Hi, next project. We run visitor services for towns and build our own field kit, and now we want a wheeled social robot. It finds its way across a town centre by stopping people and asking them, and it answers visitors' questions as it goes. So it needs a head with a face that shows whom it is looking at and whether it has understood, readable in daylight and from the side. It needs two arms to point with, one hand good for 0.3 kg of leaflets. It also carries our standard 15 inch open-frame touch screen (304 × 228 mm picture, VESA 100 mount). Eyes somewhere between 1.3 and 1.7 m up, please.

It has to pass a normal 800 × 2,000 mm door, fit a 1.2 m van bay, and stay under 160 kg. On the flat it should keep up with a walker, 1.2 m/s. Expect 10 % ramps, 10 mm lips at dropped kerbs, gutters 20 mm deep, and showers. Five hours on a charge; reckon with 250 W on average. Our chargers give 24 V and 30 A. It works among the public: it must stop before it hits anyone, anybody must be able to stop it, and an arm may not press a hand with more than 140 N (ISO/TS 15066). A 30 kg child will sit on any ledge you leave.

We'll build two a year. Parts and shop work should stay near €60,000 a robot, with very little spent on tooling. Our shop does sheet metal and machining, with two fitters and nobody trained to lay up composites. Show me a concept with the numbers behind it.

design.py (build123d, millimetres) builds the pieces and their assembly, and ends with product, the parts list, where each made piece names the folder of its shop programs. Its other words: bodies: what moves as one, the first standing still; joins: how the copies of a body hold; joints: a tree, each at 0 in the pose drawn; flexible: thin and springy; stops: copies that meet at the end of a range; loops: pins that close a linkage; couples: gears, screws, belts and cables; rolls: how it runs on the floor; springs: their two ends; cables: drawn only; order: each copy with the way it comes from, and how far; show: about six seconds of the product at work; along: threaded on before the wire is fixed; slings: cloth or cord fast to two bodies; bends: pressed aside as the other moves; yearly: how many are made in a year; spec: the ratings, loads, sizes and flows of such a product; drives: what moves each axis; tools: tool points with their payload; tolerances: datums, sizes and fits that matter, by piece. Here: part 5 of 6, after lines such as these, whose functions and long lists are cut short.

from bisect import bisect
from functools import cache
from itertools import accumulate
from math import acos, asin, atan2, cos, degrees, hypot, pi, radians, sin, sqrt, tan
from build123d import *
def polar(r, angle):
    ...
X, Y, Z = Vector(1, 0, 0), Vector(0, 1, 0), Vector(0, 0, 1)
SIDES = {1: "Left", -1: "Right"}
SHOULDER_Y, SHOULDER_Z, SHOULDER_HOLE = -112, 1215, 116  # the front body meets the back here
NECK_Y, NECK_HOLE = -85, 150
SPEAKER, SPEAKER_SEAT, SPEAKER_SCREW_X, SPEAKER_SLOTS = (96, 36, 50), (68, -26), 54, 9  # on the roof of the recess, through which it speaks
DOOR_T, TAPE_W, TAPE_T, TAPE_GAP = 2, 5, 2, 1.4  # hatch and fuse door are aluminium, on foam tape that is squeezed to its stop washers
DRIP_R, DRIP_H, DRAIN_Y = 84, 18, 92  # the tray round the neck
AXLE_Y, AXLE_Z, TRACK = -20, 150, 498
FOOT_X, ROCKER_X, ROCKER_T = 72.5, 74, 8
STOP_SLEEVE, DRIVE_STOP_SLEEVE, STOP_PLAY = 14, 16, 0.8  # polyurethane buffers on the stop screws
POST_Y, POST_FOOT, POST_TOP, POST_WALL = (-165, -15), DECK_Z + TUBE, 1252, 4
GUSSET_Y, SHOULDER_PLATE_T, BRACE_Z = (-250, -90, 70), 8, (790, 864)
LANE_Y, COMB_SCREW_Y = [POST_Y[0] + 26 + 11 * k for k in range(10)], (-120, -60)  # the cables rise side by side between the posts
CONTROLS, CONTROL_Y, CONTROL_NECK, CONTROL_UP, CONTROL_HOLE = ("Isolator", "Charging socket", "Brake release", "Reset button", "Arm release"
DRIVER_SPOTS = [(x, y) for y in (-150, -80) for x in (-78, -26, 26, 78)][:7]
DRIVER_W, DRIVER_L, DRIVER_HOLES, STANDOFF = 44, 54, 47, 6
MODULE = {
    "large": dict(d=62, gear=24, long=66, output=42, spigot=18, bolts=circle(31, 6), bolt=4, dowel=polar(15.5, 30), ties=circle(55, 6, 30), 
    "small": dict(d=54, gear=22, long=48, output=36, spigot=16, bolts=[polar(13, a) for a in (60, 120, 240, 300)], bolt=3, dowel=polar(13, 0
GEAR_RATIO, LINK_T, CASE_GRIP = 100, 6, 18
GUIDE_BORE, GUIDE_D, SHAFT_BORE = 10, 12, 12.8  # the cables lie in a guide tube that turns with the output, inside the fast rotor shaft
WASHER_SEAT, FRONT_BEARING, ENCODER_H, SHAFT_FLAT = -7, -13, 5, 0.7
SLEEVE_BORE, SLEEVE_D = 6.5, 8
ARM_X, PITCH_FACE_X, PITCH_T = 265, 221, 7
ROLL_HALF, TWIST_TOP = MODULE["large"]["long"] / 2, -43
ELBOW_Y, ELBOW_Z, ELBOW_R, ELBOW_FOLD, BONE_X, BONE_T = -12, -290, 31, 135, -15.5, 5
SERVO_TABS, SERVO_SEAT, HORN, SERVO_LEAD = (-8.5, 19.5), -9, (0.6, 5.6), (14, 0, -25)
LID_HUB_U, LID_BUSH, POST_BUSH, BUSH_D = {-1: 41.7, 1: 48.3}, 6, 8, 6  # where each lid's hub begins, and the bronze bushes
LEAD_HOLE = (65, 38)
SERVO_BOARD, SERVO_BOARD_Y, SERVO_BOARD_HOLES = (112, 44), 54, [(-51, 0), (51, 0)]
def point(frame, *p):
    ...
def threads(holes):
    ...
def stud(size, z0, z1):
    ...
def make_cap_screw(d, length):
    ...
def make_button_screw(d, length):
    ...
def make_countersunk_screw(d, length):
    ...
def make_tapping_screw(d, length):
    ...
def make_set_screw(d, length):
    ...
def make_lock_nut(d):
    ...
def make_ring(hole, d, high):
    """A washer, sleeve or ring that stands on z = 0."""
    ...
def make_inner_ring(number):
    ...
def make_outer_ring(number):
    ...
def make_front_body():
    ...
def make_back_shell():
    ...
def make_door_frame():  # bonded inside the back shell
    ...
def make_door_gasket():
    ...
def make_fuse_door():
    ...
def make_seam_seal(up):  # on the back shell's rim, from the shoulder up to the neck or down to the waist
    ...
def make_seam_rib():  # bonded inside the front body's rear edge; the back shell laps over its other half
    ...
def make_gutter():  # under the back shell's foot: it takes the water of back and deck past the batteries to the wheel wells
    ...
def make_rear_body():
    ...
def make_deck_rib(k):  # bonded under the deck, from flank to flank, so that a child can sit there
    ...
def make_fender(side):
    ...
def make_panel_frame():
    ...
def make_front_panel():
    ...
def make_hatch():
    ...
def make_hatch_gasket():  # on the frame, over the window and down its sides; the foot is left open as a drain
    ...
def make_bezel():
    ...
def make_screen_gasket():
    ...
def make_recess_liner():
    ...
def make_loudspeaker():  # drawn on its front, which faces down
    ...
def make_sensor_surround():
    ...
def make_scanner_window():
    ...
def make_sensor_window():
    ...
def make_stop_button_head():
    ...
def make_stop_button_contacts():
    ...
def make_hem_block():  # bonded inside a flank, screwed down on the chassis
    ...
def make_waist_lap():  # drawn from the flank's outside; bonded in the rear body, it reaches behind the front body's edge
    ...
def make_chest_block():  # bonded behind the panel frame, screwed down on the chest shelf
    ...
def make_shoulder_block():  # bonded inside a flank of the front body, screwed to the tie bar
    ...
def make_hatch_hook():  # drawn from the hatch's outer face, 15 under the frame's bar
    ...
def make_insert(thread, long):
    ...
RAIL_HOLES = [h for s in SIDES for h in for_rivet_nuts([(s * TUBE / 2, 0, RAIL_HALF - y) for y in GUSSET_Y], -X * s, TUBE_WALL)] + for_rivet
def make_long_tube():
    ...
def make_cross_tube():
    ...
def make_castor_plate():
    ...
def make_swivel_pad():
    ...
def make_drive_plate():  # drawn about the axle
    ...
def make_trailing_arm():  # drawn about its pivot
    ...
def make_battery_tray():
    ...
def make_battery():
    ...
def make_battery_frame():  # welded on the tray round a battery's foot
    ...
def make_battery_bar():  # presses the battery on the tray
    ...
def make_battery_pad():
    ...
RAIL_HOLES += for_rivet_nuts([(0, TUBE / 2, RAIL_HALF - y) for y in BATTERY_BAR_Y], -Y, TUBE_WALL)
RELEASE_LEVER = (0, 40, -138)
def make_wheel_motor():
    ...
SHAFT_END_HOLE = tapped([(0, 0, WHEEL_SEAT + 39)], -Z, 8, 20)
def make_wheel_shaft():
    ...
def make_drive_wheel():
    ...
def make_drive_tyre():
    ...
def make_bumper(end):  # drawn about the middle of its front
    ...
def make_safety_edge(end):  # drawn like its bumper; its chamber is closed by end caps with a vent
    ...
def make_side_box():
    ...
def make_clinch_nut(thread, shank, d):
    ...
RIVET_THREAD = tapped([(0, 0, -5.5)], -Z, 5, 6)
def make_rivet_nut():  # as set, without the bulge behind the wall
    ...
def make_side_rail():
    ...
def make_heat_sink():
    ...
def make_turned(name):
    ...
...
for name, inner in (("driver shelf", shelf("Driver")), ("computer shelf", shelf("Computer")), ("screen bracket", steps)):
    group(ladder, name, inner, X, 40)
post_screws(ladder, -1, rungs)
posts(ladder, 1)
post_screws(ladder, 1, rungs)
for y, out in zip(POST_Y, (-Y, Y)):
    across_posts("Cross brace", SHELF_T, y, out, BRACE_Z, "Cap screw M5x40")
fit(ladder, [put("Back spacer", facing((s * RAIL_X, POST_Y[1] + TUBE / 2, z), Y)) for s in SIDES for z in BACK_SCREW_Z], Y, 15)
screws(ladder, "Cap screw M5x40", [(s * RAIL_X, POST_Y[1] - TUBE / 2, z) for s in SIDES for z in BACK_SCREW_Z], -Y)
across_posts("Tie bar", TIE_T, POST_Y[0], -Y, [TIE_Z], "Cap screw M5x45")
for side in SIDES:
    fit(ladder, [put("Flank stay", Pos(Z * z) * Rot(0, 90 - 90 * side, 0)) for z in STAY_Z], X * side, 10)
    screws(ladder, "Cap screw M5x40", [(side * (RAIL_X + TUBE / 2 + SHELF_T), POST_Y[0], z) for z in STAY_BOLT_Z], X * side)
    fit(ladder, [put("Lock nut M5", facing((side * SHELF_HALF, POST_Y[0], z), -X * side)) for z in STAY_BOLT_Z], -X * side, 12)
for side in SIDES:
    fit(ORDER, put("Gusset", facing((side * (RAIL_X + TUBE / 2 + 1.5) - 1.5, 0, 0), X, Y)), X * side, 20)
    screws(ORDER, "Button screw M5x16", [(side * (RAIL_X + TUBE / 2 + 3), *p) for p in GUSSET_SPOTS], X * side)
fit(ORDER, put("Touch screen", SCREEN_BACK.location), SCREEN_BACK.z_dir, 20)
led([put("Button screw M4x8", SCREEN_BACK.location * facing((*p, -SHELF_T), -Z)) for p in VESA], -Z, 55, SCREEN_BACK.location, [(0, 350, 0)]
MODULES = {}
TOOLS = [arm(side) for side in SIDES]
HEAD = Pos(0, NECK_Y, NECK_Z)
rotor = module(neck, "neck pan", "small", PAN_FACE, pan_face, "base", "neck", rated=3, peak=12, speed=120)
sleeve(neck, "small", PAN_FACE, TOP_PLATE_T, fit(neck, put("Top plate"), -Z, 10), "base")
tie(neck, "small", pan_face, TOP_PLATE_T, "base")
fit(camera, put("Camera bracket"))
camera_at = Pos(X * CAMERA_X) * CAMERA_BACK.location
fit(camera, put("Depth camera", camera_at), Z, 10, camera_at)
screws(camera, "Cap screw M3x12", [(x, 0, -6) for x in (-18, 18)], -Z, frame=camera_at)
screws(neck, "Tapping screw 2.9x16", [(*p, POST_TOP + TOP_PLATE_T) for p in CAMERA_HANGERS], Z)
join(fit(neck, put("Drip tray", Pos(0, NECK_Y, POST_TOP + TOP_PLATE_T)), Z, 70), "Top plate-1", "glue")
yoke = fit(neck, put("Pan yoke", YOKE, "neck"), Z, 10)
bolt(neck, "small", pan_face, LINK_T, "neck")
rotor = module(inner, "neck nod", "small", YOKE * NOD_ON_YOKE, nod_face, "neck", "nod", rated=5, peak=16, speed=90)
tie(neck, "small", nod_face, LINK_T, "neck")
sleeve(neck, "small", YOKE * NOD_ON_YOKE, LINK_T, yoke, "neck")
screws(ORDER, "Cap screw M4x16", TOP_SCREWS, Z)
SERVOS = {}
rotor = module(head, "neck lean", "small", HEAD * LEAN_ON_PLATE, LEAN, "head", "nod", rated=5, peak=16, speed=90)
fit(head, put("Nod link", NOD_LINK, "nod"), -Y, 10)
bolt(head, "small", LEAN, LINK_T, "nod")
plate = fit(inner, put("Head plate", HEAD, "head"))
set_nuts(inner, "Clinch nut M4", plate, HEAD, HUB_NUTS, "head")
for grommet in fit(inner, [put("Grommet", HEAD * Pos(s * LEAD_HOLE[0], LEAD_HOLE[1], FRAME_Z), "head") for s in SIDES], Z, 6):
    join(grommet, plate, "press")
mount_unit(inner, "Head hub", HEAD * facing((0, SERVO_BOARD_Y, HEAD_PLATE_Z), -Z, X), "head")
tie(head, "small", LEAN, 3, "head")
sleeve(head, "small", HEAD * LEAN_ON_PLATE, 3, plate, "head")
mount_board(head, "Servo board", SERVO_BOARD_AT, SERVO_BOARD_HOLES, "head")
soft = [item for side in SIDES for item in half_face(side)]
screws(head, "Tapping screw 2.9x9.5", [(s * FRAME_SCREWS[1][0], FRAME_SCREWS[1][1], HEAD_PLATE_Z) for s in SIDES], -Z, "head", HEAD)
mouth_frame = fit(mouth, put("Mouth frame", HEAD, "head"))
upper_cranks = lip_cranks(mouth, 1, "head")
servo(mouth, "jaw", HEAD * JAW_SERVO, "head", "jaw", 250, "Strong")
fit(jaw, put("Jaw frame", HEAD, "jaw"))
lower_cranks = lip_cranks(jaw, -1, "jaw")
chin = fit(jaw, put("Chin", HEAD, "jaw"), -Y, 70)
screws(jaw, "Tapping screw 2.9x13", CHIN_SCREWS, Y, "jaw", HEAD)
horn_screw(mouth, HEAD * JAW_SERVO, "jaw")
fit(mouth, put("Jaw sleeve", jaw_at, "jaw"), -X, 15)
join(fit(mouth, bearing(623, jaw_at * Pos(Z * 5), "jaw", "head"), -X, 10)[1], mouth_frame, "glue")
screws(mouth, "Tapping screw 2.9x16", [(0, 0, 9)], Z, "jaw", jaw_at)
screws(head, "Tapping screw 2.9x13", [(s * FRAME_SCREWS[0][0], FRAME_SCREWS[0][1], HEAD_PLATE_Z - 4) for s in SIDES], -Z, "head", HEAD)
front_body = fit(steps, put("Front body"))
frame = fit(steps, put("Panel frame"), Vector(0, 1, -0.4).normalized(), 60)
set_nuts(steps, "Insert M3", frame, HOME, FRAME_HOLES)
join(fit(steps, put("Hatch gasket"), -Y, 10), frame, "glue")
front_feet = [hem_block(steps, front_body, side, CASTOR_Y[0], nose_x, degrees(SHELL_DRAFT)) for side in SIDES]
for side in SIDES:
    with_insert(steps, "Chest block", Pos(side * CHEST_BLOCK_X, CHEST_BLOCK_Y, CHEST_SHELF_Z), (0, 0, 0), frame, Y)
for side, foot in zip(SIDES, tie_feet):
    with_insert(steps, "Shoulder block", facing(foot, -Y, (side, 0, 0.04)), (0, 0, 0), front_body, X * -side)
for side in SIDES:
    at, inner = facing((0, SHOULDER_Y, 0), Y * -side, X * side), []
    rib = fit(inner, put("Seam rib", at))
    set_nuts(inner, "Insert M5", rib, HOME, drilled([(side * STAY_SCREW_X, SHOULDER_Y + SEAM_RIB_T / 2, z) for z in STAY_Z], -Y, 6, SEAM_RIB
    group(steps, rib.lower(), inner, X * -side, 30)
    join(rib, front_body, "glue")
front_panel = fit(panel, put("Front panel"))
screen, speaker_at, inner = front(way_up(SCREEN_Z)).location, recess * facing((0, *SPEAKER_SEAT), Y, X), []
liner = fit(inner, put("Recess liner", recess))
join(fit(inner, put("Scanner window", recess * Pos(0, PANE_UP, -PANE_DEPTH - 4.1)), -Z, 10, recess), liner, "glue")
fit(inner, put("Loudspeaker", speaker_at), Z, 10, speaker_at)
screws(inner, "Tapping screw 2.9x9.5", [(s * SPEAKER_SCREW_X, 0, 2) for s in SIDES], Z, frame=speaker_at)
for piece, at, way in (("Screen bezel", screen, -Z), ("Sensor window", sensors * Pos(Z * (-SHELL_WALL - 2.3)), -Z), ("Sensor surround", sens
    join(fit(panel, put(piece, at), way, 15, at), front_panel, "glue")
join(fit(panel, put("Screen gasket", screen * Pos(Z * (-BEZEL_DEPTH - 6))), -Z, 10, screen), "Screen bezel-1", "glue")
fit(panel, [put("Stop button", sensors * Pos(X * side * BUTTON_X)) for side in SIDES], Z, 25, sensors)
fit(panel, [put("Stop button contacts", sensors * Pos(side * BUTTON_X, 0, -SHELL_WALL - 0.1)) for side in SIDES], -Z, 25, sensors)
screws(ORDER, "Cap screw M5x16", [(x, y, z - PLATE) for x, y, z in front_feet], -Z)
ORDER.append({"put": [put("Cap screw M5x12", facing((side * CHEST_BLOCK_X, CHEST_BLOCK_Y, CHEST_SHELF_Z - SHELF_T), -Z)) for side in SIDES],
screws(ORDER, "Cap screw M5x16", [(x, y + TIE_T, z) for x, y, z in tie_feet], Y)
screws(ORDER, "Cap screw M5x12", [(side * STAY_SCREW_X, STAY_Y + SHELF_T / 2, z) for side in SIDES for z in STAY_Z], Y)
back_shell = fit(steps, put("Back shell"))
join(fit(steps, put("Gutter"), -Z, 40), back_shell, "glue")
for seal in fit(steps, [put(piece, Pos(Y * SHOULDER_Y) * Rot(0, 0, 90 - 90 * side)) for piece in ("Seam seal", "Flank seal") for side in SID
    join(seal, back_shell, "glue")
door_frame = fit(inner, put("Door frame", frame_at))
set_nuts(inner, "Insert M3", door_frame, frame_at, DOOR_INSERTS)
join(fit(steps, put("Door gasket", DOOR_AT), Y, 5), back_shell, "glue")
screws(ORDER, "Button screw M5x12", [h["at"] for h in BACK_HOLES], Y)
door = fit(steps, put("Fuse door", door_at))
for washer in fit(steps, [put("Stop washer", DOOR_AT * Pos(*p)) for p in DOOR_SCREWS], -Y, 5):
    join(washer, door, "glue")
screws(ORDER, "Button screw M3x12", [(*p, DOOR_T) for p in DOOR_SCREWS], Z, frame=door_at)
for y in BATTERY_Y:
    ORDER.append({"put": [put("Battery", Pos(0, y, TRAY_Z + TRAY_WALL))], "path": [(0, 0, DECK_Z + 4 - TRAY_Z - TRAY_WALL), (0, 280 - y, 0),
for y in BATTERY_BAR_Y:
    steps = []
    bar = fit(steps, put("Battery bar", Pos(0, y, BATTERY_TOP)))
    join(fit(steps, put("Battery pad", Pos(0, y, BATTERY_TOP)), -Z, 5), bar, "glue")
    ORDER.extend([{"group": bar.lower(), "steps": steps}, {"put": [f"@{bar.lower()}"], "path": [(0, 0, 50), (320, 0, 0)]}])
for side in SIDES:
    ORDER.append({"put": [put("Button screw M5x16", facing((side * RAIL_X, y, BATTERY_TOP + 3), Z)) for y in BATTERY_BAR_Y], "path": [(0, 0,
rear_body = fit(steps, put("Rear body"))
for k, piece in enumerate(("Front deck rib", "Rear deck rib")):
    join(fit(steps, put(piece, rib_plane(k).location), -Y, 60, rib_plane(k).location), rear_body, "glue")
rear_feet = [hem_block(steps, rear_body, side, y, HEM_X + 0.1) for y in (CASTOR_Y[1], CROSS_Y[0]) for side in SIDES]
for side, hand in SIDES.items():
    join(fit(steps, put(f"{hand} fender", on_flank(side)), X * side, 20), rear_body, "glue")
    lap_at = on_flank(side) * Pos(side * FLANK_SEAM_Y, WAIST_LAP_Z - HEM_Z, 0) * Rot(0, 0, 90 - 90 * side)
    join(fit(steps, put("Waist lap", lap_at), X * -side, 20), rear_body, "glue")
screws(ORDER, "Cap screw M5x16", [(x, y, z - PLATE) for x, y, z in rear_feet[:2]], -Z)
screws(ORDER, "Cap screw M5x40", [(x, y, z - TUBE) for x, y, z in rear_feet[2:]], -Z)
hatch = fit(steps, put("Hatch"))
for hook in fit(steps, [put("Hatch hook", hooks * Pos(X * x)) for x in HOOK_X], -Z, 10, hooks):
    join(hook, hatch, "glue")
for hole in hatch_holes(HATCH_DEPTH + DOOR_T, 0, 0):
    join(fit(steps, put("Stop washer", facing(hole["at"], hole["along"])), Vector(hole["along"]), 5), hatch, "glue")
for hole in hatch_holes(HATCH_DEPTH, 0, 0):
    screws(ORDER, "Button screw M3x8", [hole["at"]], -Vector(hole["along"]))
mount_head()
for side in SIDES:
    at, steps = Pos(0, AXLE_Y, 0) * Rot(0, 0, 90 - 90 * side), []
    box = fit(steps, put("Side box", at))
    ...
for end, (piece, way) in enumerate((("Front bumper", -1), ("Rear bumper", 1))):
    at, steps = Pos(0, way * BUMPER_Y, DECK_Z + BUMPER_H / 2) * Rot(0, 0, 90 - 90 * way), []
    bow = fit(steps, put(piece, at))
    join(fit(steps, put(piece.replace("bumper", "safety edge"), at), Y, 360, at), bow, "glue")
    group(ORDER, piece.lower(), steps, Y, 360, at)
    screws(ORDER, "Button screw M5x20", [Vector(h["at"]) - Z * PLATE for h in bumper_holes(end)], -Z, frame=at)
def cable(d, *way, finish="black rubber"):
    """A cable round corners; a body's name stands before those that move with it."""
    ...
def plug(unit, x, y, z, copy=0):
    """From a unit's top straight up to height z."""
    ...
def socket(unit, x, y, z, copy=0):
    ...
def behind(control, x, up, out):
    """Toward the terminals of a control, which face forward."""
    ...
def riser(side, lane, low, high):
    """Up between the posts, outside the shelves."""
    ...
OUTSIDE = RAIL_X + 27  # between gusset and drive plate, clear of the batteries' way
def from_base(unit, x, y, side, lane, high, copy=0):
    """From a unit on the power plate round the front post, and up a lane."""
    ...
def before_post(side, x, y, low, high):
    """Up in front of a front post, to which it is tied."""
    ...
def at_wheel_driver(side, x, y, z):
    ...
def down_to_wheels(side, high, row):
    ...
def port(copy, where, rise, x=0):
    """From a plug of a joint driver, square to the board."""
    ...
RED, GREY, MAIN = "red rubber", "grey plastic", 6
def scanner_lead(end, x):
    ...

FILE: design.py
# Wheels: motor, brake with encoder, the encoder's second output for the speed monitor, and the Bowden cable that lifts the brake by hand
for (side, hand), motor in zip(SIDES.items(), PLACES["Wheel gear motor"]):
    trailing, tail = f"{hand.lower()} trailing arm", point(motor, 0, 0, -152)[0]
    cable(8, trailing, (tail, AXLE_Y, AXLE_Z + 12), (side * 14, AXLE_Y, AXLE_Z + 12), "base", (side * 14, -50, 236), (side * 135, -64, 236), *at_wheel_driver(side, 135, 19, 222))
    cable(5, trailing, (tail, AXLE_Y, AXLE_Z - 12), (side * 5, AXLE_Y, AXLE_Z - 12), "base", (side * 5, -36, 248), (side * 124, -48, 248), *at_wheel_driver(side, 124, 7, 211))
    cable(4, trailing, (tail, AXLE_Y + 14, AXLE_Z), (side * 24, AXLE_Y + 14, AXLE_Z), "base", (side * 24, AXLE_Y + 14, 260), (side * 155, AXLE_Y + 14, 260), (side * 155, AXLE_Y + 14, 340), (side * 153, -60, 340),
          (side * 153, -300, 340), (side * 153, -380, 436), *socket("Safety controller", 8 * side, 0, 436))
    lever = point(motor, *RELEASE_LEVER)
    cable(5, trailing, lever, (*lever[:2], 215), "base", (side * 80, AXLE_Y, 256), (side * OUTSIDE, -32, 256), (side * OUTSIDE, -32, 430), *riser(side, 9, 470, 752 + 6 * side)[1:], (-76 + 8 * side, -22 - 12 * side, 752 + 6 * side), *behind("Brake release", 8 * side, 36, 18), finish=GREY)
# 12 V and data
for x, colour in ((-6, "black rubber"), (6, RED)):
    cable(4.5, *plug("Computer converter", 33 + x, -10, 625), *socket("Computer fuse box", x, -10, 625), finish=colour)
for copy in (0, 1):
    cable(5, *plug("Computer fuse box", 12 * copy - 6, 10, 640), *socket("Computer", 28 * copy - 14, -60, 640, copy))
    cable(4, *plug("Computer", -70, 40 - 100 * copy, 636, copy), *riser(-1, 1 + copy, 636, 748 + 6 * copy), *socket("Network switch", -20 + 14 * copy, 8 + 14 * copy, 748 + 6 * copy))
cable(4, *plug("Computer fuse box", 20, 10, 648), *riser(1, 1, 648, 752), *socket("Network switch", 36, 0, 752))
cable(4, *plug("Network switch", 8, 26, 744), *socket("Wireless link", 8, -15, 744))
cable(4, *plug("Network switch", -30, -24, 770), (-70, -205, 770), KERB_PLANE.from_local_coords((-70, 0, 12)), KERB_PLANE.from_local_coords((-26, 0, 12)))
cable(4, *scanner_lead(0, 8), (8, -397, 282), (8, -238, 282), (8, -238, 469), *from_base("Return bar", 0, 0, 1, 3, 746)[2:], *socket("Network switch", 36, 14, 746))
cable(4, *scanner_lead(1, 8), (167, 255, 248), (167, 255, 305), (167, LANE_Y[8], 305), (167, LANE_Y[8], 425), *riser(1, 8, 470, 764)[1:], *socket("Network switch", 22, 26, 764))
cable(3, *plug("Computer", 56, 40, 634), *riser(1, 2, 634, 738), *socket("Inertial sensor", -8, -8, 738))
cable(4, *plug("Computer", 84, -70, 634), (OUTSIDE, -290, 634), (OUTSIDE, -290, 414), *down_to_wheels(1, 414, 0)[1:])
cable(4, *plug("Computer", 56, -60, 656, 1), *riser(1, 0, 656, 1020), *socket("Fuse box", 46, -20, 1020))
cable(6, *plug("Fuse box", -46, 4, 1010), *riser(-1, 1, 1010, 770), *socket("Servo converter", -40, 0, 770))
cable(4, *plug("Computer", -56, 20, 644), *riser(-1, 0, 644, 1090), (-85, -139, 1150), (-93, -160, 1195), point(camera_at, -68, 0, -20), point(camera_at, -68, 0, 0))
for side, d, start in ((-1, 6, plug("Computer", -56, -20, 645)), (1, 4, plug("Computer fuse box", 32, 10, 645))):
    cable(d, *start, *before_post(side, 124, 32, 645, 950), *(SCREEN_BACK.from_local_coords((side * 85, -80, z)) for z in (-40, 0)))
for side, d, start in ((-1, 3, plug("Computer", -70, -50, 652)), (1, 4, plug("Computer fuse box", 32, -6, 654))):
    cable(d, *start, *before_post(side, 124, 44, start[1][2], 890), *(point(speaker_at, side * 36, SPEAKER[1] / 2 + y, 35) for y in (30, 0)))
for copy in range(len(DRIVER_SPOTS)):
    cable(4, *plug("Fuse box", 12 * copy - 36, -8, 985), *port(copy, "bus", 49)[::-1])
cable(10, (0, NECK_Y + DRAIN_Y, POST_TOP - 6), (0, NECK_Y + DRAIN_Y, 1180), (180, 45, 1150), (195, 50, 600), (205, 150, 380), (205, 150, 285), finish="clear")  # the drip tray's hose, to the wheel well

# Through the joints: unjacketed FEP strands. They are threaded with their contacts bare, and get their plugs afterwards; an arm comes off with its pitch module.
# Motor 3 x 0.25 mm2, encoder 6 x 0.05 in a screen, brake 2 x 0.14, arm supply 2 x 0.5, CAN a twisted pair, 6 V single cores of 2.5
STRAND = {"motor": 2.1, "encoder": 2.4, "brake": 1.5, "supply": 2.6, "CAN": 1.6, "6 V": 2.6, "USB": 3}
IN_SLEEVE = {"motor": (0, 1.2), "encoder": (0, -1.2), "brake": (-1.9, 0)}
# In the shoulder: toward the inside of the bends and across them in the guide tubes, and side by side between bracket and cover
IN_SHOULDER = {"supply": (-2.4, -1.4, -4.4), "encoder": (0.1, -1.2, -1.7), "brake": (2.1, 0, 0.4), "motor": (0.1, 1.2, 2.4), "CAN": (-2.1, 1.3, 4.4)}


def lead(name, what, out, hand=1, r=None):
    """From so far behind a module to its stator, encoder or brake; with r, a corner at that radius instead."""
    size, face, body = MODULES[name]
    (_, floor, wall), (u, v) = levels(size), IN_SLEEVE[what]
    end = {"motor": floor, "encoder": encoder_back(size) + ENCODER_H, "brake": wall - 6}[what]
    return [body, *(point(face, (r or lead_way(size)) + u, v * hand, z) for z in (-MODULE[size]["long"] - out, end)[:1 if r else 2])]


for side, hand in SIDES.items():
    name, first, boards = hand.lower(), 2 * (side > 0), len(DRIVER_SPOTS) + 2 * (side < 0)
    at = lambda x, y, z: (side * (ARM_X + x), SHOULDER_Y + y, SHOULDER_Z + z)

    def through_shoulder(what, back):
        a, b, flat = IN_SHOULDER[what]
        in_roll = lambda y, turn: at(-a * cos(turn) - b * sin(turn), y, b * cos(turn) - a * sin(turn))
        return [at(-165 - flat, a, -100), at(-165 - flat, a, b), at(-60, a, b), f"{name} shoulder", at(-35.25, a, 1.6 * b), at(-35.25, 20, flat), at(-35.25, 42.5, flat), at(-22, 42.5, flat), at(-a, 42.5, 1.6 * b),
                in_roll(20, 0), in_roll(0, pi / 4), f"{name} arm top", in_roll(-20, pi / 2), in_roll(-ROLL_HALF - back, pi / 2)]

    for k, what in enumerate(IN_SLEEVE):
        d, out, back = STRAND[what], 36 + 3 * k, 1.5 if what == "brake" else 3.2
        behind_pitch = lead(f"{name} shoulder pitch", what, SHOULDER_PLATE_T + out)
        starts = [port(first + n, what, 60 + 30 * n + 4 * k) for n in (0, 1)]
        if what == "brake":  # by way of the arm release
            for n, z in ((0, 1022 + 3 * first), (1, 1025 + 3 * first)):
                cable(d, *port(first + n, what, z - 936), (100, -45, z), *socket("Arm release", 12, 8 * (first + n) - 20, z), finish=GREY)
                starts[n] = [*plug("Arm release", -12, 8 * (first + n) - 20, z + 36), (64, -70, z + 36)]
        cable(d, *starts[0], (*behind_pitch[1][:2], 1120), *behind_pitch, finish=GREY)
        cable(d, *starts[1], *through_shoulder(what, back), *lead(f"{name} shoulder roll", what, back, side), finish=GREY)
    for k, what in enumerate(("supply", "CAN")):
        x, to_board = -IN_SHOULDER[what][1], port(boards, "bus", 16 + 3 * k, 4 * k)[::-1]
        cable(STRAND[what], *plug("Fuse box", side * (24 + 8 * k), 18, 1040), *through_shoulder(what, 5.4), at(x, -38.4, -34), at(x, -2.4, -34), f"{name} upper arm", at(x, -2.4, -106), at(12 + 3 * k, -12, -122), *to_board, finish=GREY)
    cable(3.5, f"{name} upper arm", *port(boards, "bus", 14, -5), *port(boards + 1, "bus", 14, -5)[::-1], finish=GREY)
    for what, y, rise, past in (("motor", 2.7, 16, 12), ("encoder", 0.3, 23, -10)):
        cable(STRAND[what], f"{name} upper arm", *port(boards, what, rise), at(rise - 4.5, past, -120), at(0, y, -104), f"{name} arm top", at(0, y, -33.5), *lead(f"{name} arm twist", what, 9.5), finish=GREY)
        slot = [lead(f"{name} elbow", what, out, r=ELBOW_LEAD)[1] for out in (4.5 - rise - STANDOFF, BONE_T - 1.5)]
        cable(STRAND[what], f"{name} upper arm", *port(boards + 1, what, rise), *slot, *lead(f"{name} elbow", what, BONE_T - 1.5), finish=GREY)


def in_head(*corners, side=1):
    return [c if isinstance(c, str) else point(HEAD, side * c[0], *c[1:]) for c in corners]


def through_neck(angle, r=3.3):
    """Up the pan module's guide tube, at this place in it."""
    x, y = polar(r, angle)
    return [(4 * x, NECK_Y + 4 * y, 1130), (x, NECK_Y + y, POST_TOP - 20), "neck", point(HEAD, x, y, -75 - y), point(HEAD, 3 * x, 20, -72 - y)]


def neck_loop(side, k):
    """A service loop: 155 long between neck and head, whose ends come 125 apart at full nod and lean."""
    return in_head((18, 66, 3 * k - 72), (50, 46, 3 * k - 62), "nod", (43, 18, 3 * k - 38), "head", side=side)


for k, what in enumerate(("motor", "encoder")):
    d, behind_pan = STRAND[what], lead("neck pan", what, 90)
    cable(d, *port(4, what, 80), (*behind_pan[1][:2], 1120), behind_pan[-1], finish=GREY)
    cable(d, *port(5, what, 110), *through_neck(215 + 45 * k), *in_head((-14, 37, 3 * k - 70), (-35 - 3 * k, 37, 3 * k - 66)), *lead("neck nod", what, 20 + 3 * k))
    cable(d, *port(6, what, 110), *through_neck(15 - 50 * k), *neck_loop(1, k), *in_head((40, 56, 3 * k - 16), (38, 102, 3 * k - 18)), *lead("neck lean", what, 18))
for k, colour in enumerate((RED, "black rubber")):
    x = 5 * k - 48.5
    cable(STRAND["6 V"], *plug("Servo converter", 40 - 10 * k, 0, 770), *riser(1, 2 + k, 770, 1075), *through_neck(138 - 48 * k), *neck_loop(-1, k), *in_head((x, 56, -4), (x, 90, 24), (x, 90, 84), (x, 70, 84), (x, 70, 56.6)), finish=colour)
cable(STRAND["CAN"], *plug("Fuse box", 0, 18, 1050), *through_neck(178), *neck_loop(-1, 2), *in_head((-39, 56, -4), (-39, 90, 24), (-39, 90, 78), (44, 90, 78), (44, 70, 78), (44, 70, 56.6)))
cable(STRAND["USB"], *plug("Computer", -42, -60, 650, 1), *riser(-1, 3, 650, 1075), *through_neck(0, 0), *neck_loop(1, 2), *in_head((44, 52, -4), (44, 62, 26), (19, 62, 26), (19, 62, 36)))

# The face's leads, from their servo to where they turn to the board
BELOW_PLATE = [(42, 18, 37), (*LEAD_HOLE, 37), (*LEAD_HOLE, 72)]
BY_THE_EAR = ["head", (103.5, 0, 96.5), (94, -8, 92), (74, -8, 86)]
FACE_LEADS = {"{} upper lid": [(47, 30, 112)], "{} lower lid": [(47, 28, 82)], "{} eye tilt": [(53, 30, 148)], "{} brow lift": [(55, 32, 170)], "{} brow tilt": [(55, -50, 192), "head", (58, 34, 190)],
              "{} eye pan": [(67, -30, 100), "head", (64, 30, 95)], "{} ear raise": [(70, 30, 78)], "{} ear turn": [(103.5, 15, 91), *BY_THE_EAR, (70, 30, 74)],
              "upper lip {} corner": [(42, -58, 37), *BELOW_PLATE], "lower lip {} corner": [(42, -55, 14), "head", (42, -45, 35), *BELOW_PLATE], "jaw": [(72, 12, 28), *BELOW_PLATE[1:]]}
for side, hand in SIDES.items():
    name = hand.lower()
    for k, (axis, corners) in enumerate(FACE_LEADS.items(), 1):
        if axis != "jaw" or side > 0:
            body, at = SERVOS[axis.format(name)]
            header = (side * 4.2 * k * (axis != "jaw"), SERVO_BOARD_Y - 15)
            cable(1.2, body, point(at, *SERVO_LEAD), point(at * Pos(Z * -6), *SERVO_LEAD), *in_head(*corners, side=side), "head", *in_head((*header, 70), (*header, 56.6)), finish="orange plastic")
    to_hub = lambda x: in_head((LEAD_HOLE[0] + 3, LEAD_HOLE[1], 70), (LEAD_HOLE[0] + 3, LEAD_HOLE[1], 30), (x, 48, 30), (x, 48, 36), side=side)
    cable(1.2, f"{name} eyeball", *in_head((67, -85, 103), (67, -80, 103), (67, -77, 93), (67, -48, 91), "head", (66, -15, 82), side=side), *to_hub(12))
    for z, pin in ((100.5, 4), (101.5, 20)):  # the microphone's signal and ground, each to its own pin
        cable(0.8, f"{name} ear hub", *in_head((132, 6.6, z), (103.5, 6.6, z), *BY_THE_EAR, side=side), *to_hub(pin))


if __name__ == "__main__":
    assembly = Compound(children=[
        *[at * make_cross_tube() for at in PLACES["Cross tube"]],  # Cross tube
        *[at * make_long_tube() for at in PLACES["Long tube"]],  # Long tube
        *[at * make_castor_plate() for at in PLACES["Castor plate"]],  # Castor plate
        *[at * make_swivel_pad() for at in PLACES["Swivel pad"]],  # Swivel pad
        *[at * make_drive_plate() for at in PLACES["Drive plate"]],  # Drive plate
        *[at * make_battery_tray() for at in PLACES["Battery tray"]],  # Battery tray
        *[at * make_battery_frame() for at in PLACES["Battery frame"]],  # Battery frame
        *[at * make_rivet_nut() for at in PLACES["Rivet nut M5"]],  # Rivet nut M5
        *[at * make_clinch_nut(4, 5.4, 7.9) for at in PLACES["Clinch nut M4"]],  # Clinch nut M4
        *[at * make_heat_sink() for at in PLACES["Heat sink"]],  # Heat sink
        *[at * make_button_screw(4, 10) for at in PLACES["Button screw M4x10"]],  # Button screw M4x10
        *[at * make_unit("Wheel driver") for at in PLACES["Wheel driver"]],  # Wheel driver
        *[at * make_button_screw(4, 8) for at in PLACES["Button screw M4x8"]],  # Button screw M4x8
        *[at * make_trailing_arm() for at in PLACES["Trailing arm"]],  # Trailing arm
        *[at * make_button_screw(6, 16) for at in PLACES["Button screw M6x16"]],  # Button screw M6x16
        *[at * make_ring(10, DRIVE_STOP_SLEEVE, 24.5) for at in PLACES["Long stop buffer"]],  # Long stop buffer
        *[at * make_shoulder_screw(10, 25, 8, 13, 16, 7) for at in PLACES["Long shoulder screw"]],  # Long shoulder screw
        *[at * make_spring("drive") for at in PLACES["Drive spring"]],  # Drive spring
        *[at * make_wheel_motor() for at in PLACES["Wheel gear motor"]],  # Wheel gear motor
        *[at * make_wheel_shaft() for at in PLACES["Wheel motor shaft"]],  # Wheel motor shaft
        *[at * make_cap_screw(6, 20) for at in PLACES["Cap screw M6x20"]],  # Cap screw M6x20
        *[at * make_drive_wheel() for at in PLACES["Drive wheel"]],  # Drive wheel
        *[at * make_drive_tyre() for at in PLACES["Drive tyre"]],  # Drive tyre
        *[at * make_ring(8.4, 30, 3) for at in PLACES["Wheel washer"]],  # Wheel washer
        *[at * make_cap_screw(8, 20) for at in PLACES["Wheel screw, thread lock"]],  # Wheel screw, thread lock
        *[at * make_turned("castor_hub") for at in PLACES["Castor hub"]],  # Castor hub
        *[at * make_castor_tyre() for at in PLACES["Castor tyre"]],  # Castor tyre
        *[at * make_inner_ring(6201) for at in PLACES["Bearing 6201 inner ring"]],  # Bearing 6201 inner ring

        *[at * make_outer_ring(6201) for at in PLACES["Bearing 6201 outer ring"]],  # Bearing 6201 outer ring
        *[at * make_turned("bearing_spacer") for at in PLACES["Bearing spacer"]],  # Bearing spacer
        *[at * make_turned("castor_axle") for at in PLACES["Castor axle"]],  # Castor axle
        *[at * make_turned("axle_spacer") for at in PLACES["Axle spacer"]],  # Axle spacer
        *[at * make_castor_fork() for at in PLACES["Castor fork"]],  # Castor fork
        *[at * make_turned("swivel_stem") for at in PLACES["Swivel stem"]],  # Swivel stem
        *[at * make_button_screw(6, 12) for at in PLACES["Button screw M6x12"]],  # Button screw M6x12
        *[at * make_rocker() for at in PLACES["Rocker"]],  # Rocker
        *[at * make_rocker_bush() for at in PLACES["Rocker bush"]],  # Rocker bush
        *[at * make_ring(10.1, 16, ROCKER_X - 1 - FOOT_X) for at in PLACES["Pivot shim"]],  # Pivot shim
        *[at * make_ring(10, STOP_SLEEVE, 11.5) for at in PLACES["Stop buffer"]],  # Stop buffer
        *[at * make_ring(10.2, 20, 1.5) for at in PLACES["Thrust washer"]],  # Thrust washer
        *[at * make_disc_spring() for at in PLACES["Disc spring"]],  # Disc spring
        *[at * make_shoulder_screw(10, 12, 8, 16, 16, 7) for at in PLACES["Shoulder screw"]],  # Shoulder screw
        *[at * make_lock_nut(8) for at in PLACES["Lock nut M8"]],  # Lock nut M8
        *[at * make_lock_nut(12) for at in PLACES["Lock nut M12"]],  # Lock nut M12
        *[at * make_turned("spring_bobbin") for at in PLACES["Spring bobbin"]],  # Spring bobbin
        *[at * make_button_screw(6, 30) for at in PLACES["Button screw M6x30"]],  # Button screw M6x30
        *[at * make_button_screw(6, 35) for at in PLACES["Button screw M6x35"]],  # Button screw M6x35
        *[at * make_lock_nut(6) for at in PLACES["Lock nut M6"]],  # Lock nut M6
        *[at * make_spring("front") for at in PLACES["Front castor spring"]],  # Front castor spring
        *[at * make_turned("swivel_housing") for at in PLACES["Swivel housing"]],  # Swivel housing
        *[at * make_inner_ring(6204) for at in PLACES["Bearing 6204 inner ring"]],  # Bearing 6204 inner ring
        *[at * make_outer_ring(6204) for at in PLACES["Bearing 6204 outer ring"]],  # Bearing 6204 outer ring
        *[at * make_turned("swivel_spacer") for at in PLACES["Swivel spacer"]],  # Swivel spacer
        *[at * make_cap_screw(6, 16) for at in PLACES["Cap screw M6x16"]],  # Cap screw M6x16
        *[at * make_ring(17, 30, 3) for at in PLACES["Washer M16"]],  # Washer M16
        *[at * make_lock_nut(16) for at in PLACES["Lock nut M16"]],  # Lock nut M16
        *[at * make_spring("rear") for at in PLACES["Rear castor spring"]],  # Rear castor spring
        *[at * make_scanner() for at in PLACES["Laser scanner"]],  # Laser scanner
        *[at * make_scanner_hanger() for at in PLACES["Scanner hanger"]],  # Scanner hanger
        *[at * make_cap_screw(3, 12) for at in PLACES["Cap screw M3x12"]],  # Cap screw M3x12
        *[at * make_power_plate() for at in PLACES["Power plate"]],  # Power plate
        *[at * make_button_screw(5, 16) for at in PLACES["Button screw M5x16"]],  # Button screw M5x16
        *[at * make_unit("Isolator") for at in PLACES["Isolator"]],  # Isolator
        *[at * make_unit("Charging socket") for at in PLACES["Charging socket"]],  # Charging socket
        *[at * make_unit("Fuse holder") for at in PLACES["Fuse holder"]],  # Fuse holder
        *[at * make_unit("Branch fuses") for at in PLACES["Branch fuses"]],  # Branch fuses
        *[at * make_unit("Contactor") for at in PLACES["Contactor"]],  # Contactor
        *[at * make_unit("Safety controller") for at in PLACES["Safety controller"]],  # Safety controller
        *[at * make_unit("Precharge resistor") for at in PLACES["Precharge resistor"]],  # Precharge resistor
        *[at * make_unit("Shunt regulator") for at in PLACES["Shunt regulator"]],  # Shunt regulator
        *[at * make_unit("Return bar") for at in PLACES["Return bar"]],  # Return bar
        *[at * make_unit("Computer converter") for at in PLACES["Computer converter"]],  # Computer converter
        *[at * make_post() for at in PLACES["Torso post"]],  # Torso post
        *[at * make_gusset() for at in PLACES["Gusset"]],  # Gusset
        *[at * make_cross_brace() for at in PLACES["Cross brace"]],  # Cross brace
        *[at * make_cap_screw(5, 40) for at in PLACES["Cap screw M5x40"]],  # Cap screw M5x40
        *[at * make_lock_nut(5) for at in PLACES["Lock nut M5"]],  # Lock nut M5
        *[at * make_shelf("Chest") for at in PLACES["Chest shelf"]],  # Chest shelf
        *[at * make_loudspeaker() for at in PLACES["Loudspeaker"]],  # Loudspeaker
        *[at * make_unit("Network switch") for at in PLACES["Network switch"]],  # Network switch
        *[at * make_unit("Wireless link") for at in PLACES["Wireless link"]],  # Wireless link
        *[at * make_unit("Servo converter") for at in PLACES["Servo converter"]],  # Servo converter
        *[at * make_unit("Inertial sensor") for at in PLACES["Inertial sensor"]],  # Inertial sensor
        *[at * make_unit("Brake release") for at in PLACES["Brake release"]],  # Brake release
        *[at * make_ring(CONTROL_NECK, 36, 5) for at in PLACES["Foam washer"]],  # Foam washer
        *[at * make_cable_comb() for at in PLACES["Cable comb"]],  # Cable comb
        *[at * make_tapping_screw(2.9, 9.5) for at in PLACES["Tapping screw 2.9x9.5"]],  # Tapping screw 2.9x9.5
        *[at * make_shelf("Driver") for at in PLACES["Driver shelf"]],  # Driver shelf
        *[at * make_unit("Fuse box") for at in PLACES["Fuse box"]],  # Fuse box
        *[at * make_unit("Reset button") for at in PLACES["Reset button"]],  # Reset button
        *[at * make_unit("Arm release") for at in PLACES["Arm release"]],  # Arm release
        *[at * make_battery() for at in PLACES["Battery"]],  # Battery
        *[at * make_battery_bar() for at in PLACES["Battery bar"]],  # Battery bar
        *[at * make_battery_pad() for at in PLACES["Battery pad"]],  # Battery pad
        *[at * make_shelf("Computer") for at in PLACES["Computer shelf"]],  # Computer shelf
        *[at * make_unit("Computer") for at in PLACES["Computer"]],  # Computer
        *[at * make_unit("Computer fuse box") for at in PLACES["Computer fuse box"]],  # Computer fuse box
        *[at * make_unit("Charge relay") for at in PLACES["Charge relay"]],  # Charge relay
        *[at * make_ring(3.2, 6, STANDOFF) for at in PLACES["Board spacer"]],  # Board spacer
        *[at * make_driver_board() for at in PLACES["Joint driver board"]],  # Joint driver board
        *[at * make_scanner_bracket() for at in PLACES["Scanner bracket"]],  # Scanner bracket
        *[at * make_cap_screw(3, 8) for at in PLACES["Cap screw M3x8"]],  # Cap screw M3x8
        *[at * make_screen_bracket() for at in PLACES["Screen bracket"]],  # Screen bracket
        *[at * make_screen() for at in PLACES["Touch screen"]],  # Touch screen
        *[at * make_back_spacer() for at in PLACES["Back spacer"]],  # Back spacer
        *[at * make_tie_bar() for at in PLACES["Tie bar"]],  # Tie bar
        *[at * make_flank_stay() for at in PLACES["Flank stay"]],  # Flank stay
        *[at * make_cap_screw(5, 45) for at in PLACES["Cap screw M5x45"]],  # Cap screw M5x45
        *[at * make_gear_case("large") for at in PLACES["Large gear case"]],  # Large gear case
        *[at * make_gear_output("large") for at in PLACES["Large gear output"]],  # Large gear output
        *[at * make_turned("large_guide_tube") for at in PLACES["Large guide tube"]],  # Large guide tube
        *[at * make_wave_washer("large") for at in PLACES["Large wave washer"]],  # Large wave washer
        *[at * make_inner_ring(6803) for at in PLACES["Bearing 6803 inner ring"]],  # Bearing 6803 inner ring
        *[at * make_outer_ring(6803) for at in PLACES["Bearing 6803 outer ring"]],  # Bearing 6803 outer ring
        *[at * make_inner_ring(6802) for at in PLACES["Bearing 6802 inner ring"]],  # Bearing 6802 inner ring
        *[at * make_outer_ring(6802) for at in PLACES["Bearing 6802 outer ring"]],  # Bearing 6802 outer ring
        *[at * make_large_rotor_shaft() for at in PLACES["Large rotor shaft"]],  # Large rotor shaft
        *[at * make_rotor("large") for at in PLACES["Large rotor"]],  # Large rotor
        *[at * make_wave_generator("large") for at in PLACES["Large wave generator"]],  # Large wave generator
        *[at * make_turned("large_housing") for at in PLACES["Large joint housing"]],  # Large joint housing
        *[at * make_stator("large") for at in PLACES["Large stator"]],  # Large stator
        *[at * make_cap_screw(3, 25) for at in PLACES["Cap screw M3x25"]],  # Cap screw M3x25
        *[at * make_seated_ring("large", 26.2, 12) for at in PLACES["Brake"]],  # Brake
        *[at * make_brake_hub() for at in PLACES["Brake hub"]],  # Brake hub
        *[at * make_seated_ring("large", MODULE["large"]["encoder"] + 1, ENCODER_H) for at in PLACES["Large encoder"]],  # Large encoder
        *[at * make_ring(MODULE["large"]["shaft"] - 0.02, MODULE["large"]["encoder"], 2) for at in PLACES["Large encoder ring"]],  # Large encoder ring
        *[at * make_ring(GUIDE_D, MODULE["large"]["encoder"], 2) for at in PLACES["Large encoder output ring"]],  # Large encoder output ring
        *[at * make_set_screw(3, 6) for at in PLACES["Set screw M3x6"]],  # Set screw M3x6
        *[at * make_shoulder_plate(1) for at in PLACES["Left shoulder plate"]],  # Left shoulder plate
        *[at * make_ring(SLEEVE_BORE, SLEEVE_D + 0.15, LINK_T) for at in PLACES["Cable sleeve"]],  # Cable sleeve
        *[at * make_countersunk_screw(3, 16) for at in PLACES["Countersunk screw M3x16"]],  # Countersunk screw M3x16
        *[at * make_button_screw(5, 20) for at in PLACES["Button screw M5x20"]],  # Button screw M5x20
        *[at * make_angle("pitch_bracket") for at in PLACES["Pitch bracket"]],  # Pitch bracket
        *[at * make_countersunk_screw(4, 12) for at in PLACES["Countersunk screw M4x12"]],  # Countersunk screw M4x12
        *[at * make_gear_case("small") for at in PLACES["Small gear case"]],  # Small gear case
        *[at * make_gear_output("small") for at in PLACES["Small gear output"]],  # Small gear output
        *[at * make_turned("small_guide_tube") for at in PLACES["Small guide tube"]],  # Small guide tube
        *[at * make_wave_washer("small") for at in PLACES["Small wave washer"]],  # Small wave washer
        *[at * make_turned("small_rotor_shaft") for at in PLACES["Small rotor shaft"]],  # Small rotor shaft
        *[at * make_rotor("small") for at in PLACES["Small rotor"]],  # Small rotor
        *[at * make_wave_generator("small") for at in PLACES["Small wave generator"]],  # Small wave generator
        *[at * make_turned("small_housing") for at in PLACES["Small joint housing"]],  # Small joint housing
        *[at * make_stator("small") for at in PLACES["Small stator"]],  # Small stator
        *[at * make_seated_ring("small", MODULE["small"]["encoder"] + 1, ENCODER_H) for at in PLACES["Small encoder"]],  # Small encoder
        *[at * make_ring(MODULE["small"]["shaft"] - 0.02, MODULE["small"]["encoder"], 2) for at in PLACES["Small encoder ring"]],  # Small encoder ring
        *[at * make_ring(GUIDE_D, MODULE["small"]["encoder"], 2) for at in PLACES["Small encoder output ring"]],  # Small encoder output ring
        *[at * make_angle("roll_link") for at in PLACES["Roll link"]],  # Roll link
        *[at * make_countersunk_screw(3, 12) for at in PLACES["Countersunk screw M3x12"]],  # Countersunk screw M3x12
        *[at * make_angle("twist_flange") for at in PLACES["Twist flange"]],  # Twist flange
        *[at * make_upper_bone(1) for at in PLACES["Left upper arm bone"]],  # Left upper arm bone
        *[at * make_shoulder_cover(1, -1) for at in PLACES["Left shoulder inner cover"]],  # Left shoulder inner cover
        *[at * make_shoulder_cover(1, 1) for at in PLACES["Left shoulder outer cover"]],  # Left shoulder outer cover
        *[at * make_upper_arm_cover(1, -1) for at in PLACES["Left upper arm inner cover"]],  # Left upper arm inner cover
        *[at * make_upper_arm_cover(1, 1) for at in PLACES["Left upper arm outer cover"]],  # Left upper arm outer cover
        *[at * make_tapping_screw(2.9, 16) for at in PLACES["Tapping screw 2.9x16"]],  # Tapping screw 2.9x16
        *[at * make_fore_bone(1) for at in PLACES["Left forearm bone"]],  # Left forearm bone
        *[at * make_hand() for at in PLACES["Hand"]],  # Hand
        *[at * make_tapping_screw(2.9, 13) for at in PLACES["Tapping screw 2.9x13"]],  # Tapping screw 2.9x13
        *[at * make_countersunk_screw(3, 10) for at in PLACES["Countersunk screw M3x10"]],  # Countersunk screw M3x10
        *[at * make_forearm_cover(1, -1) for at in PLACES["Left forearm inner cover"]],  # Left forearm inner cover
        *[at * make_forearm_cover(1, 1) for at in PLACES["Left forearm outer cover"]],  # Left forearm outer cover
        *[at * make_elbow_gaiter(1, -1) for at in PLACES["Left elbow gaiter"]],  # Left elbow gaiter
        *[at * make_elbow_gaiter(1, 1) for at in PLACES["Left elbow gaiter back"]],  # Left elbow gaiter back
        *[at * make_shoulder_cap() for at in PLACES["Shoulder cap"]],  # Shoulder cap
        *[at * make_shoulder_plate(-1) for at in PLACES["Right shoulder plate"]],  # Right shoulder plate
        *[at * make_upper_bone(-1) for at in PLACES["Right upper arm bone"]],  # Right upper arm bone
        *[at * make_shoulder_cover(-1, -1) for at in PLACES["Right shoulder inner cover"]],  # Right shoulder inner cover
        *[at * make_shoulder_cover(-1, 1) for at in PLACES["Right shoulder outer cover"]],  # Right shoulder outer cover
        *[at * make_upper_arm_cover(-1, -1) for at in PLACES["Right upper arm inner cover"]],  # Right upper arm inner cover
        *[at * make_upper_arm_cover(-1, 1) for at in PLACES["Right upper arm outer cover"]],  # Right upper arm outer cover
        *[at * make_fore_bone(-1) for at in PLACES["Right forearm bone"]],  # Right forearm bone
        *[at * make_forearm_cover(-1, -1) for at in PLACES["Right forearm inner cover"]],  # Right forearm inner cover
        *[at * make_forearm_cover(-1, 1) for at in PLACES["Right forearm outer cover"]],  # Right forearm outer cover
        *[at * make_elbow_gaiter(-1, -1) for at in PLACES["Right elbow gaiter"]],  # Right elbow gaiter
        *[at * make_elbow_gaiter(-1, 1) for at in PLACES["Right elbow gaiter back"]],  # Right elbow gaiter back
        *[at * make_top_plate() for at in PLACES["Top plate"]],  # Top plate
        *[at * make_camera_bracket() for at in PLACES["Camera bracket"]],  # Camera bracket
        *[at * make_depth_camera() for at in PLACES["Depth camera"]],  # Depth camera
        *[at * make_drip_tray() for at in PLACES["Drip tray"]],  # Drip tray
        *[at * make_angle("pan_yoke") for at in PLACES["Pan yoke"]],  # Pan yoke
        *[at * make_cap_screw(4, 16) for at in PLACES["Cap screw M4x16"]],  # Cap screw M4x16
        *[at * make_angle("nod_link") for at in PLACES["Nod link"]],  # Nod link
        *[at * make_head_plate() for at in PLACES["Head plate"]],  # Head plate
        *[at * make_grommet() for at in PLACES["Grommet"]],  # Grommet
        *[at * make_unit("Head hub") for at in PLACES["Head hub"]],  # Head hub
        *[at * make_servo_board() for at in PLACES["Servo board"]],  # Servo board
        *[at * make_eye_frame(1) for at in PLACES["Left eye frame"]],  # Left eye frame
        *[at * make_ring(4.02, BUSH_D, POST_BUSH) for at in PLACES["Post bush"]],  # Post bush
        *[at * make_servo_case() for at in PLACES["Micro servo"]],  # Micro servo
        *[at * make_servo_output() for at in PLACES["Micro servo output"]],  # Micro servo output
        *[at * make_tapping_screw(2.2, 6.5) for at in PLACES["Tapping screw 2.2x6.5"]],  # Tapping screw 2.2x6.5
        *[at * make_eye_carrier(1) for at in PLACES["Left eye carrier"]],  # Left eye carrier
        *[at * make_eyeball() for at in PLACES["Eyeball"]],  # Eyeball
        *[at * make_eye_camera() for at in PLACES["Eye camera"]],  # Eye camera
        *[at * make_cap_screw(2, 6) for at in PLACES["Cap screw M2x6"]],  # Cap screw M2x6
        *[at * make_lid(1, -1) for at in PLACES["Left lower lid"]],  # Left lower lid
        *[at * make_ring(4.02, BUSH_D, LID_BUSH) for at in PLACES["Lid bush"]],  # Lid bush
        *[at * make_lid(1, 1) for at in PLACES["Left upper lid"]],  # Left upper lid
        *[at * make_shoulder_screw(4, 22, 2.5, 5, 7, 2) for at in PLACES["Eye axle screw"]],  # Eye axle screw
        *[at * make_crank() for at in PLACES["Crank"]],  # Crank
        *[at * make_push_rod() for at in PLACES["Push rod"]],  # Push rod
        *[at * make_shoulder_screw(3, 1.8, 2, 4.8, 5, 1.4) for at in PLACES["Rod screw"]],  # Rod screw
        *[at * make_brow_carrier(1) for at in PLACES["Left brow carrier"]],  # Left brow carrier
        *[at * make_brow_stem() for at in PLACES["Brow stem"]],  # Brow stem
        *[at * make_ear_hub() for at in PLACES["Ear hub"]],  # Ear hub
        *[at * make_ring(1, 6, 3.5) for at in PLACES["Microphone"]],  # Microphone
        *[at * make_tapping_screw(2.2, 13) for at in PLACES["Tapping screw 2.2x13"]],  # Tapping screw 2.2x13
        *[at * make_ear_stem() for at in PLACES["Ear stem"]],  # Ear stem
        *[at * make_eye_frame(-1) for at in PLACES["Right eye frame"]],  # Right eye frame
        *[at * make_eye_carrier(-1) for at in PLACES["Right eye carrier"]],  # Right eye carrier
        *[at * make_lid(-1, -1) for at in PLACES["Right lower lid"]],  # Right lower lid
        *[at * make_lid(-1, 1) for at in PLACES["Right upper lid"]],  # Right upper lid
        *[at * make_brow_carrier(-1) for at in PLACES["Right brow carrier"]],  # Right brow carrier
        *[at * make_mouth_frame() for at in PLACES["Mouth frame"]],  # Mouth frame
        *[at * make_servo_case() for at in PLACES["Strong servo"]],  # Strong servo
        *[at * make_servo_output() for at in PLACES["Strong servo output"]],  # Strong servo output
        *[at * make_lip_crank(1) for at in PLACES["Upper lip crank"]],  # Upper lip crank
        *[at * make_jaw_frame() for at in PLACES["Jaw frame"]],  # Jaw frame
        *[at * make_lip_crank(-1) for at in PLACES["Lower lip crank"]],  # Lower lip crank
        *[at * make_chin() for at in PLACES["Chin"]],  # Chin
        *[at * make_ring(3.1, 5, 5) for at in PLACES["Jaw sleeve"]],  # Jaw sleeve
        *[at * make_inner_ring(623) for at in PLACES["Bearing 623 inner ring"]],  # Bearing 623 inner ring
        *[at * make_outer_ring(623) for at in PLACES["Bearing 623 outer ring"]],  # Bearing 623 outer ring
        *[at * make_back_shell() for at in PLACES["Back shell"]],  # Back shell
        *[at * make_gutter() for at in PLACES["Gutter"]],  # Gutter
        *[at * make_seam_seal(1) for at in PLACES["Seam seal"]],  # Seam seal
        *[at * make_seam_seal(-1) for at in PLACES["Flank seal"]],  # Flank seal
        *[at * make_door_frame() for at in PLACES["Door frame"]],  # Door frame
        *[at * make_door_gasket() for at in PLACES["Door gasket"]],  # Door gasket
        *[at * make_fuse_door() for at in PLACES["Fuse door"]],  # Fuse door
        *[at * make_button_screw(3, 12) for at in PLACES["Button screw M3x12"]],  # Button screw M3x12
        *[at * make_button_screw(5, 12) for at in PLACES["Button screw M5x12"]],  # Button screw M5x12
        *[at * make_rear_body() for at in PLACES["Rear body"]],  # Rear body
        *[at * make_deck_rib(0) for at in PLACES["Front deck rib"]],  # Front deck rib
        *[at * make_deck_rib(1) for at in PLACES["Rear deck rib"]],  # Rear deck rib
        *[at * make_hem_block() for at in PLACES["Hem block"]],  # Hem block
        *[at * make_waist_lap() for at in PLACES["Waist lap"]],  # Waist lap
        *[at * make_insert(5, 8) for at in PLACES["Insert M5"]],  # Insert M5
        *[at * make_fender(1) for at in PLACES["Left fender"]],  # Left fender
        *[at * make_fender(-1) for at in PLACES["Right fender"]],  # Right fender
        *[at * make_cap_screw(5, 16) for at in PLACES["Cap screw M5x16"]],  # Cap screw M5x16
        *[at * make_front_body() for at in PLACES["Front body"]],  # Front body
        *[at * make_panel_frame() for at in PLACES["Panel frame"]],  # Panel frame
        *[at * make_insert(3, 4) for at in PLACES["Insert M3"]],  # Insert M3
        *[at * make_chest_block() for at in PLACES["Chest block"]],  # Chest block
        *[at * make_shoulder_block() for at in PLACES["Shoulder block"]],  # Shoulder block
        *[at * make_seam_rib() for at in PLACES["Seam rib"]],  # Seam rib
        *[at * make_front_panel() for at in PLACES["Front panel"]],  # Front panel
        *[at * make_bezel() for at in PLACES["Screen bezel"]],  # Screen bezel
        *[at * make_screen_gasket() for at in PLACES["Screen gasket"]],  # Screen gasket
        *[at * make_recess_liner() for at in PLACES["Recess liner"]],  # Recess liner
        *[at * make_sensor_window() for at in PLACES["Sensor window"]],  # Sensor window
        *[at * make_sensor_surround() for at in PLACES["Sensor surround"]],  # Sensor surround
        *[at * make_scanner_window() for at in PLACES["Scanner window"]],  # Scanner window
        *[at * make_stop_button_head() for at in PLACES["Stop button"]],  # Stop button
        *[at * make_stop_button_contacts() for at in PLACES["Stop button contacts"]],  # Stop button contacts
        *[at * make_cap_screw(5, 12) for at in PLACES["Cap screw M5x12"]],  # Cap screw M5x12
        *[at * make_hatch() for at in PLACES["Hatch"]],  # Hatch
        *[at * make_hatch_gasket() for at in PLACES["Hatch gasket"]],  # Hatch gasket
        *[at * make_hatch_hook() for at in PLACES["Hatch hook"]],  # Hatch hook
        *[at * make_ring(3.2, 7, TAPE_GAP) for at in PLACES["Stop washer"]],  # Stop washer
        *[at * make_button_screw(3, 8) for at in PLACES["Button screw M3x8"]],  # Button screw M3x8
        *[at * make_face_shell() for at in PLACES["Face"]],  # Face
        *[at * make_skull_cap() for at in PLACES["Skull cap"]],  # Skull cap
        *[at * make_brow(1) for at in PLACES["Left brow"]],  # Left brow
        *[at * make_ear(1) for at in PLACES["Left ear"]],  # Left ear
        *[at * make_brow(-1) for at in PLACES["Right brow"]],  # Right brow
        *[at * make_ear(-1) for at in PLACES["Right ear"]],  # Right ear
        *[at * make_lip(1) for at in PLACES["Upper lip"]],  # Upper lip
        *[at * make_lip(-1) for at in PLACES["Lower lip"]],  # Lower lip
        *[at * make_side_box() for at in PLACES["Side box"]],  # Side box
        *[at * make_clinch_nut(5, 6.4, 8.7) for at in PLACES["Clinch nut M5"]],  # Clinch nut M5
        *[at * make_side_rail() for at in PLACES["Side rail"]],  # Side rail
        *[at * make_button_screw(5, 10) for at in PLACES["Button screw M5x10"]],  # Button screw M5x10
        *[at * make_bumper(0) for at in PLACES["Front bumper"]],  # Front bumper
        *[at * make_safety_edge(0) for at in PLACES["Front safety edge"]],  # Front safety edge
        *[at * make_bumper(1) for at in PLACES["Rear bumper"]],  # Rear bumper
        *[at * make_safety_edge(1) for at in PLACES["Rear safety edge"]],  # Rear safety edge
    ])

product = {
    "name": "Wheeled social service robot",
    "yearly": 2,
    # Screws that go into metal without a lock nut are set with medium thread lock; those next to plastic and resin go in dry.
    "pieces": {
        "Cross tube": {"folder": "cross_tube", "material": "mild steel S235", "finish": "black paint"},
        "Long tube": {"folder": "long_tube", "material": "mild steel S235", "finish": "black paint", "threads": threads(RAIL_HOLES)},
        "Castor plate": {"folder": "castor_plate", "material": "mild steel S235", "finish": "black paint"},
        "Swivel pad": {"folder": "swivel_pad", "material": "mild steel S235", "finish": "black paint"},
        "Drive plate": {"folder": "drive_plate", "material": "mild steel S235", "finish": "black paint"},
        "Battery tray": {"folder": "battery_tray", "material": "mild steel S235", "finish": "black paint"},
        "Battery frame": {"folder": "battery_frame", "material": "mild steel S235", "finish": "black paint"},
        "Rivet nut M5": {"bought": "countersunk blind rivet nut M5, knurled, for a 7 mm hole", "finish": "stainless steel", "material": "stainless steel 304", "grams": 2, "threads": threads(RIVET_THREAD)},
        "Clinch nut M4": {"bought": "CLINCH M4"},
        "Heat sink": {"folder": "heat_sink", "material": "aluminium 6061-T6", "finish": "aluminium"},
        "Button screw M4x10": {"bought": "ISO7380 M4x10", "finish": "stainless steel"},
        "Wheel driver": {"bought": "two-channel brushless wheel driver 24 V 2 x 30 A, CAN, safe torque off, brake outputs with their own supply", "finish": "black paint", "grams": 450},
        "Button screw M4x8": {"bought": "ISO7380 M4x8", "finish": "stainless steel"},
        "Trailing arm": {"folder": "trailing_arm", "material": "structural steel S355", "finish": "black paint"},
        "Button screw M6x16": {"bought": "ISO7380 M6x16", "finish": "stainless steel"},
        "Long stop buffer": {"bought": "polyurethane spring tube 16 x 10, 90 Shore A, 24.5 long", "finish": "red rubber", "material": "TPU", "grams": 3.6},
        "Long shoulder screw": {"bought": "shoulder screw ISO 7379 10 x 25, M8", "finish": "stainless steel", "material": "stainless steel 304", "grams": 31, "threads": stud(8, -13, 0)},
        "Drive spring": {"folder": "drive_spring", "material": "spring steel", "finish": "black paint"},
        "Wheel gear motor": {"bought": "brushless gear motor 24 V 250 W, 20 N m at the output, planetary 32:1, 20 N m spring brake with hand release, 500-line encoder with a second output, lip seal", "finish": "black paint", "material": "aluminium 6061-T6", "grams": 4700},
        "Wheel motor shaft": {"bought": "brushless gear motor 24 V 250 W, 20 N m at the output, planetary 32:1, 20 N m spring brake with hand release, 500-line encoder with a second output, lip seal", "finish": "steel", "material": "alloy steel 42CrMo4", "grams": 300, "threads": threads(SHAFT_END_HOLE)},
        "Cap screw M6x20": {"bought": "ISO4762 M6x20", "finish": "stainless steel"},
        "Drive wheel": {"bought": "drive wheel 300 x 56, solid rubber tyre on aluminium, bore 20 with keyway", "finish": "black paint", "material": "aluminium A356", "grams": 1400},

        "Drive tyre": {"bought": "drive wheel 300 x 56, solid rubber tyre on aluminium, bore 20 with keyway", "finish": "black rubber", "material": "rubber NR", "grams": 1800},
        "Wheel washer": {"bought": "shaft end washer 8.4 x 30 x 3", "finish": "zinc steel", "material": "mild steel S235", "grams": 15},
        "Wheel screw, thread lock": {"bought": "ISO4762 M8x20", "finish": "stainless steel"},
        "Castor hub": {"folder": "castor_hub", "material": "aluminium 6061-T6", "finish": "black paint"},
        "Castor tyre": {"bought": "solid treaded tyre 210 x 55 for a 130 rim", "finish": "#4b4a44 rubber", "material": "rubber NR", "grams": 1100},
        "Bearing 6201 inner ring": {"bought": "BEARING 6201"},
        "Bearing 6201 outer ring": {"bought": "BEARING 6201"},
        "Bearing spacer": {"folder": "bearing_spacer", "material": "aluminium 6061-T6", "finish": "aluminium"},
        "Castor axle": {"folder": "castor_axle", "material": "stainless steel 303", "finish": "stainless steel"},
        "Axle spacer": {"folder": "axle_spacer", "material": "aluminium 6061-T6", "finish": "black anodised aluminium"},
        "Castor fork": {"folder": "castor_fork", "material": "mild steel S235", "finish": "zinc steel"},
        "Swivel stem": {"folder": "swivel_stem", "material": "steel C45", "finish": "zinc steel"},
        "Button screw M6x12": {"bought": "ISO7380 M6x12", "finish": "stainless steel"},
        "Rocker": {"folder": "rocker", "material": "aluminium 6061-T6", "finish": "aluminium"},
        "Rocker bush": {"bought": "flanged plain bush 10 x 13 x 9", "finish": "bronze", "material": "sintered bronze", "grams": 6},
        "Pivot shim": {"bought": "shim ring DIN 988 10 x 16 x 0.5", "finish": "stainless steel", "material": "stainless steel 304", "grams": 0.5},
        "Stop buffer": {"bought": "polyurethane spring tube 14 x 10, 90 Shore A, 11.5 long", "finish": "black rubber", "material": "TPU", "grams": 1},
        "Thrust washer": {"bought": "thrust washer 10 x 20 x 1.5", "finish": "bronze", "material": "sintered bronze", "grams": 2.4},
        "Disc spring": {"bought": "disc spring DIN 2093 B20, 20 x 10.2 x 0.8, stainless", "finish": "stainless steel", "material": "stainless steel 304", "grams": 1.5, "flexible": True},
        "Shoulder screw": {"bought": "shoulder screw ISO 7379 10 x 12, M8", "finish": "stainless steel", "material": "stainless steel 304", "grams": 22, "threads": stud(8, -16, 0)},
        "Lock nut M8": {"bought": "ISO7040 M8", "finish": "stainless steel"},
        "Lock nut M12": {"bought": "ISO7040 M12", "finish": "stainless steel"},
        "Spring bobbin": {"folder": "spring_bobbin", "material": "stainless steel 303", "finish": "stainless steel"},
        "Button screw M6x30": {"bought": "ISO7380 M6x30", "finish": "stainless steel"},
        "Button screw M6x35": {"bought": "ISO7380 M6x35", "finish": "stainless steel"},
        "Lock nut M6": {"bought": "ISO7040 M6", "finish": "stainless steel"},
        "Front castor spring": {"folder": "front_castor_spring", "material": "spring steel", "finish": "black paint"},
        "Swivel housing": {"folder": "swivel_housing", "material": "aluminium 6061-T6", "finish": "aluminium"},
        "Bearing 6204 inner ring": {"bought": "BEARING 6204"},
        "Bearing 6204 outer ring": {"bought": "BEARING 6204"},
        "Swivel spacer": {"folder": "swivel_spacer", "material": "aluminium 6061-T6", "finish": "aluminium"},
        "Cap screw M6x16": {"bought": "ISO4762 M6x16", "finish": "stainless steel"},
        "Washer M16": {"bought": "ISO7089 M16"},
        "Lock nut M16": {"bought": "ISO7040 M16", "finish": "stainless steel"},
        "Rear castor spring": {"folder": "rear_castor_spring", "material": "spring steel", "finish": "black paint"},
        "Laser scanner": {"bought": "laser scanner 12 V 4 W, Ethernet, protective field outputs, inputs that choose the field", "finish": "black plastic", "grams": 130, "threads": threads(SCANNER_HOLES)},
        "Scanner hanger": {"folder": "scanner_hanger", "material": "aluminium 5052-H32", "finish": "black anodised aluminium"},
        "Cap screw M3x12": {"bought": "ISO4762 M3x12", "finish": "stainless steel"},
        "Power plate": {"folder": "power_plate", "material": "aluminium 5052-H32", "finish": "aluminium"},
        "Button screw M5x16": {"bought": "ISO7380 M5x16", "finish": "stainless steel"},
        "Isolator": {"bought": "battery isolator switch 48 V 100 A, IP65 at its neck", "finish": "red plastic", "grams": 210},
        "Charging socket": {"bought": "keyed charging socket 24 V 30 A with pilot pin and plug-in switch, touch-safe, with sealing cap", "finish": "grey plastic", "grams": 90},
        "Fuse holder": {"bought": "fuse holder with 60 A fuse, 32 V", "finish": "black plastic", "grams": 80},
        "Branch fuses": {"bought": "blade fuse holder 32 V with sealed lid, three ways, with one 15 A and two 2 A fuses", "finish": "black plastic", "grams": 50},
        "Contactor": {"bought": "contactor 24 V 80 A with coil diode and mirror contact", "finish": "black plastic", "grams": 300},
        "Safety controller": {"bought": "programmable two-channel safety controller 24 V 6 A with two-axis speed monitor, monitored reset, contactor feedback, and inputs for safety edges and four scanners", "finish": "yellow plastic", "grams": 450},
        "Precharge resistor": {"bought": "aluminium-clad resistor 4.7 ohm 25 W", "finish": "aluminium", "grams": 25},
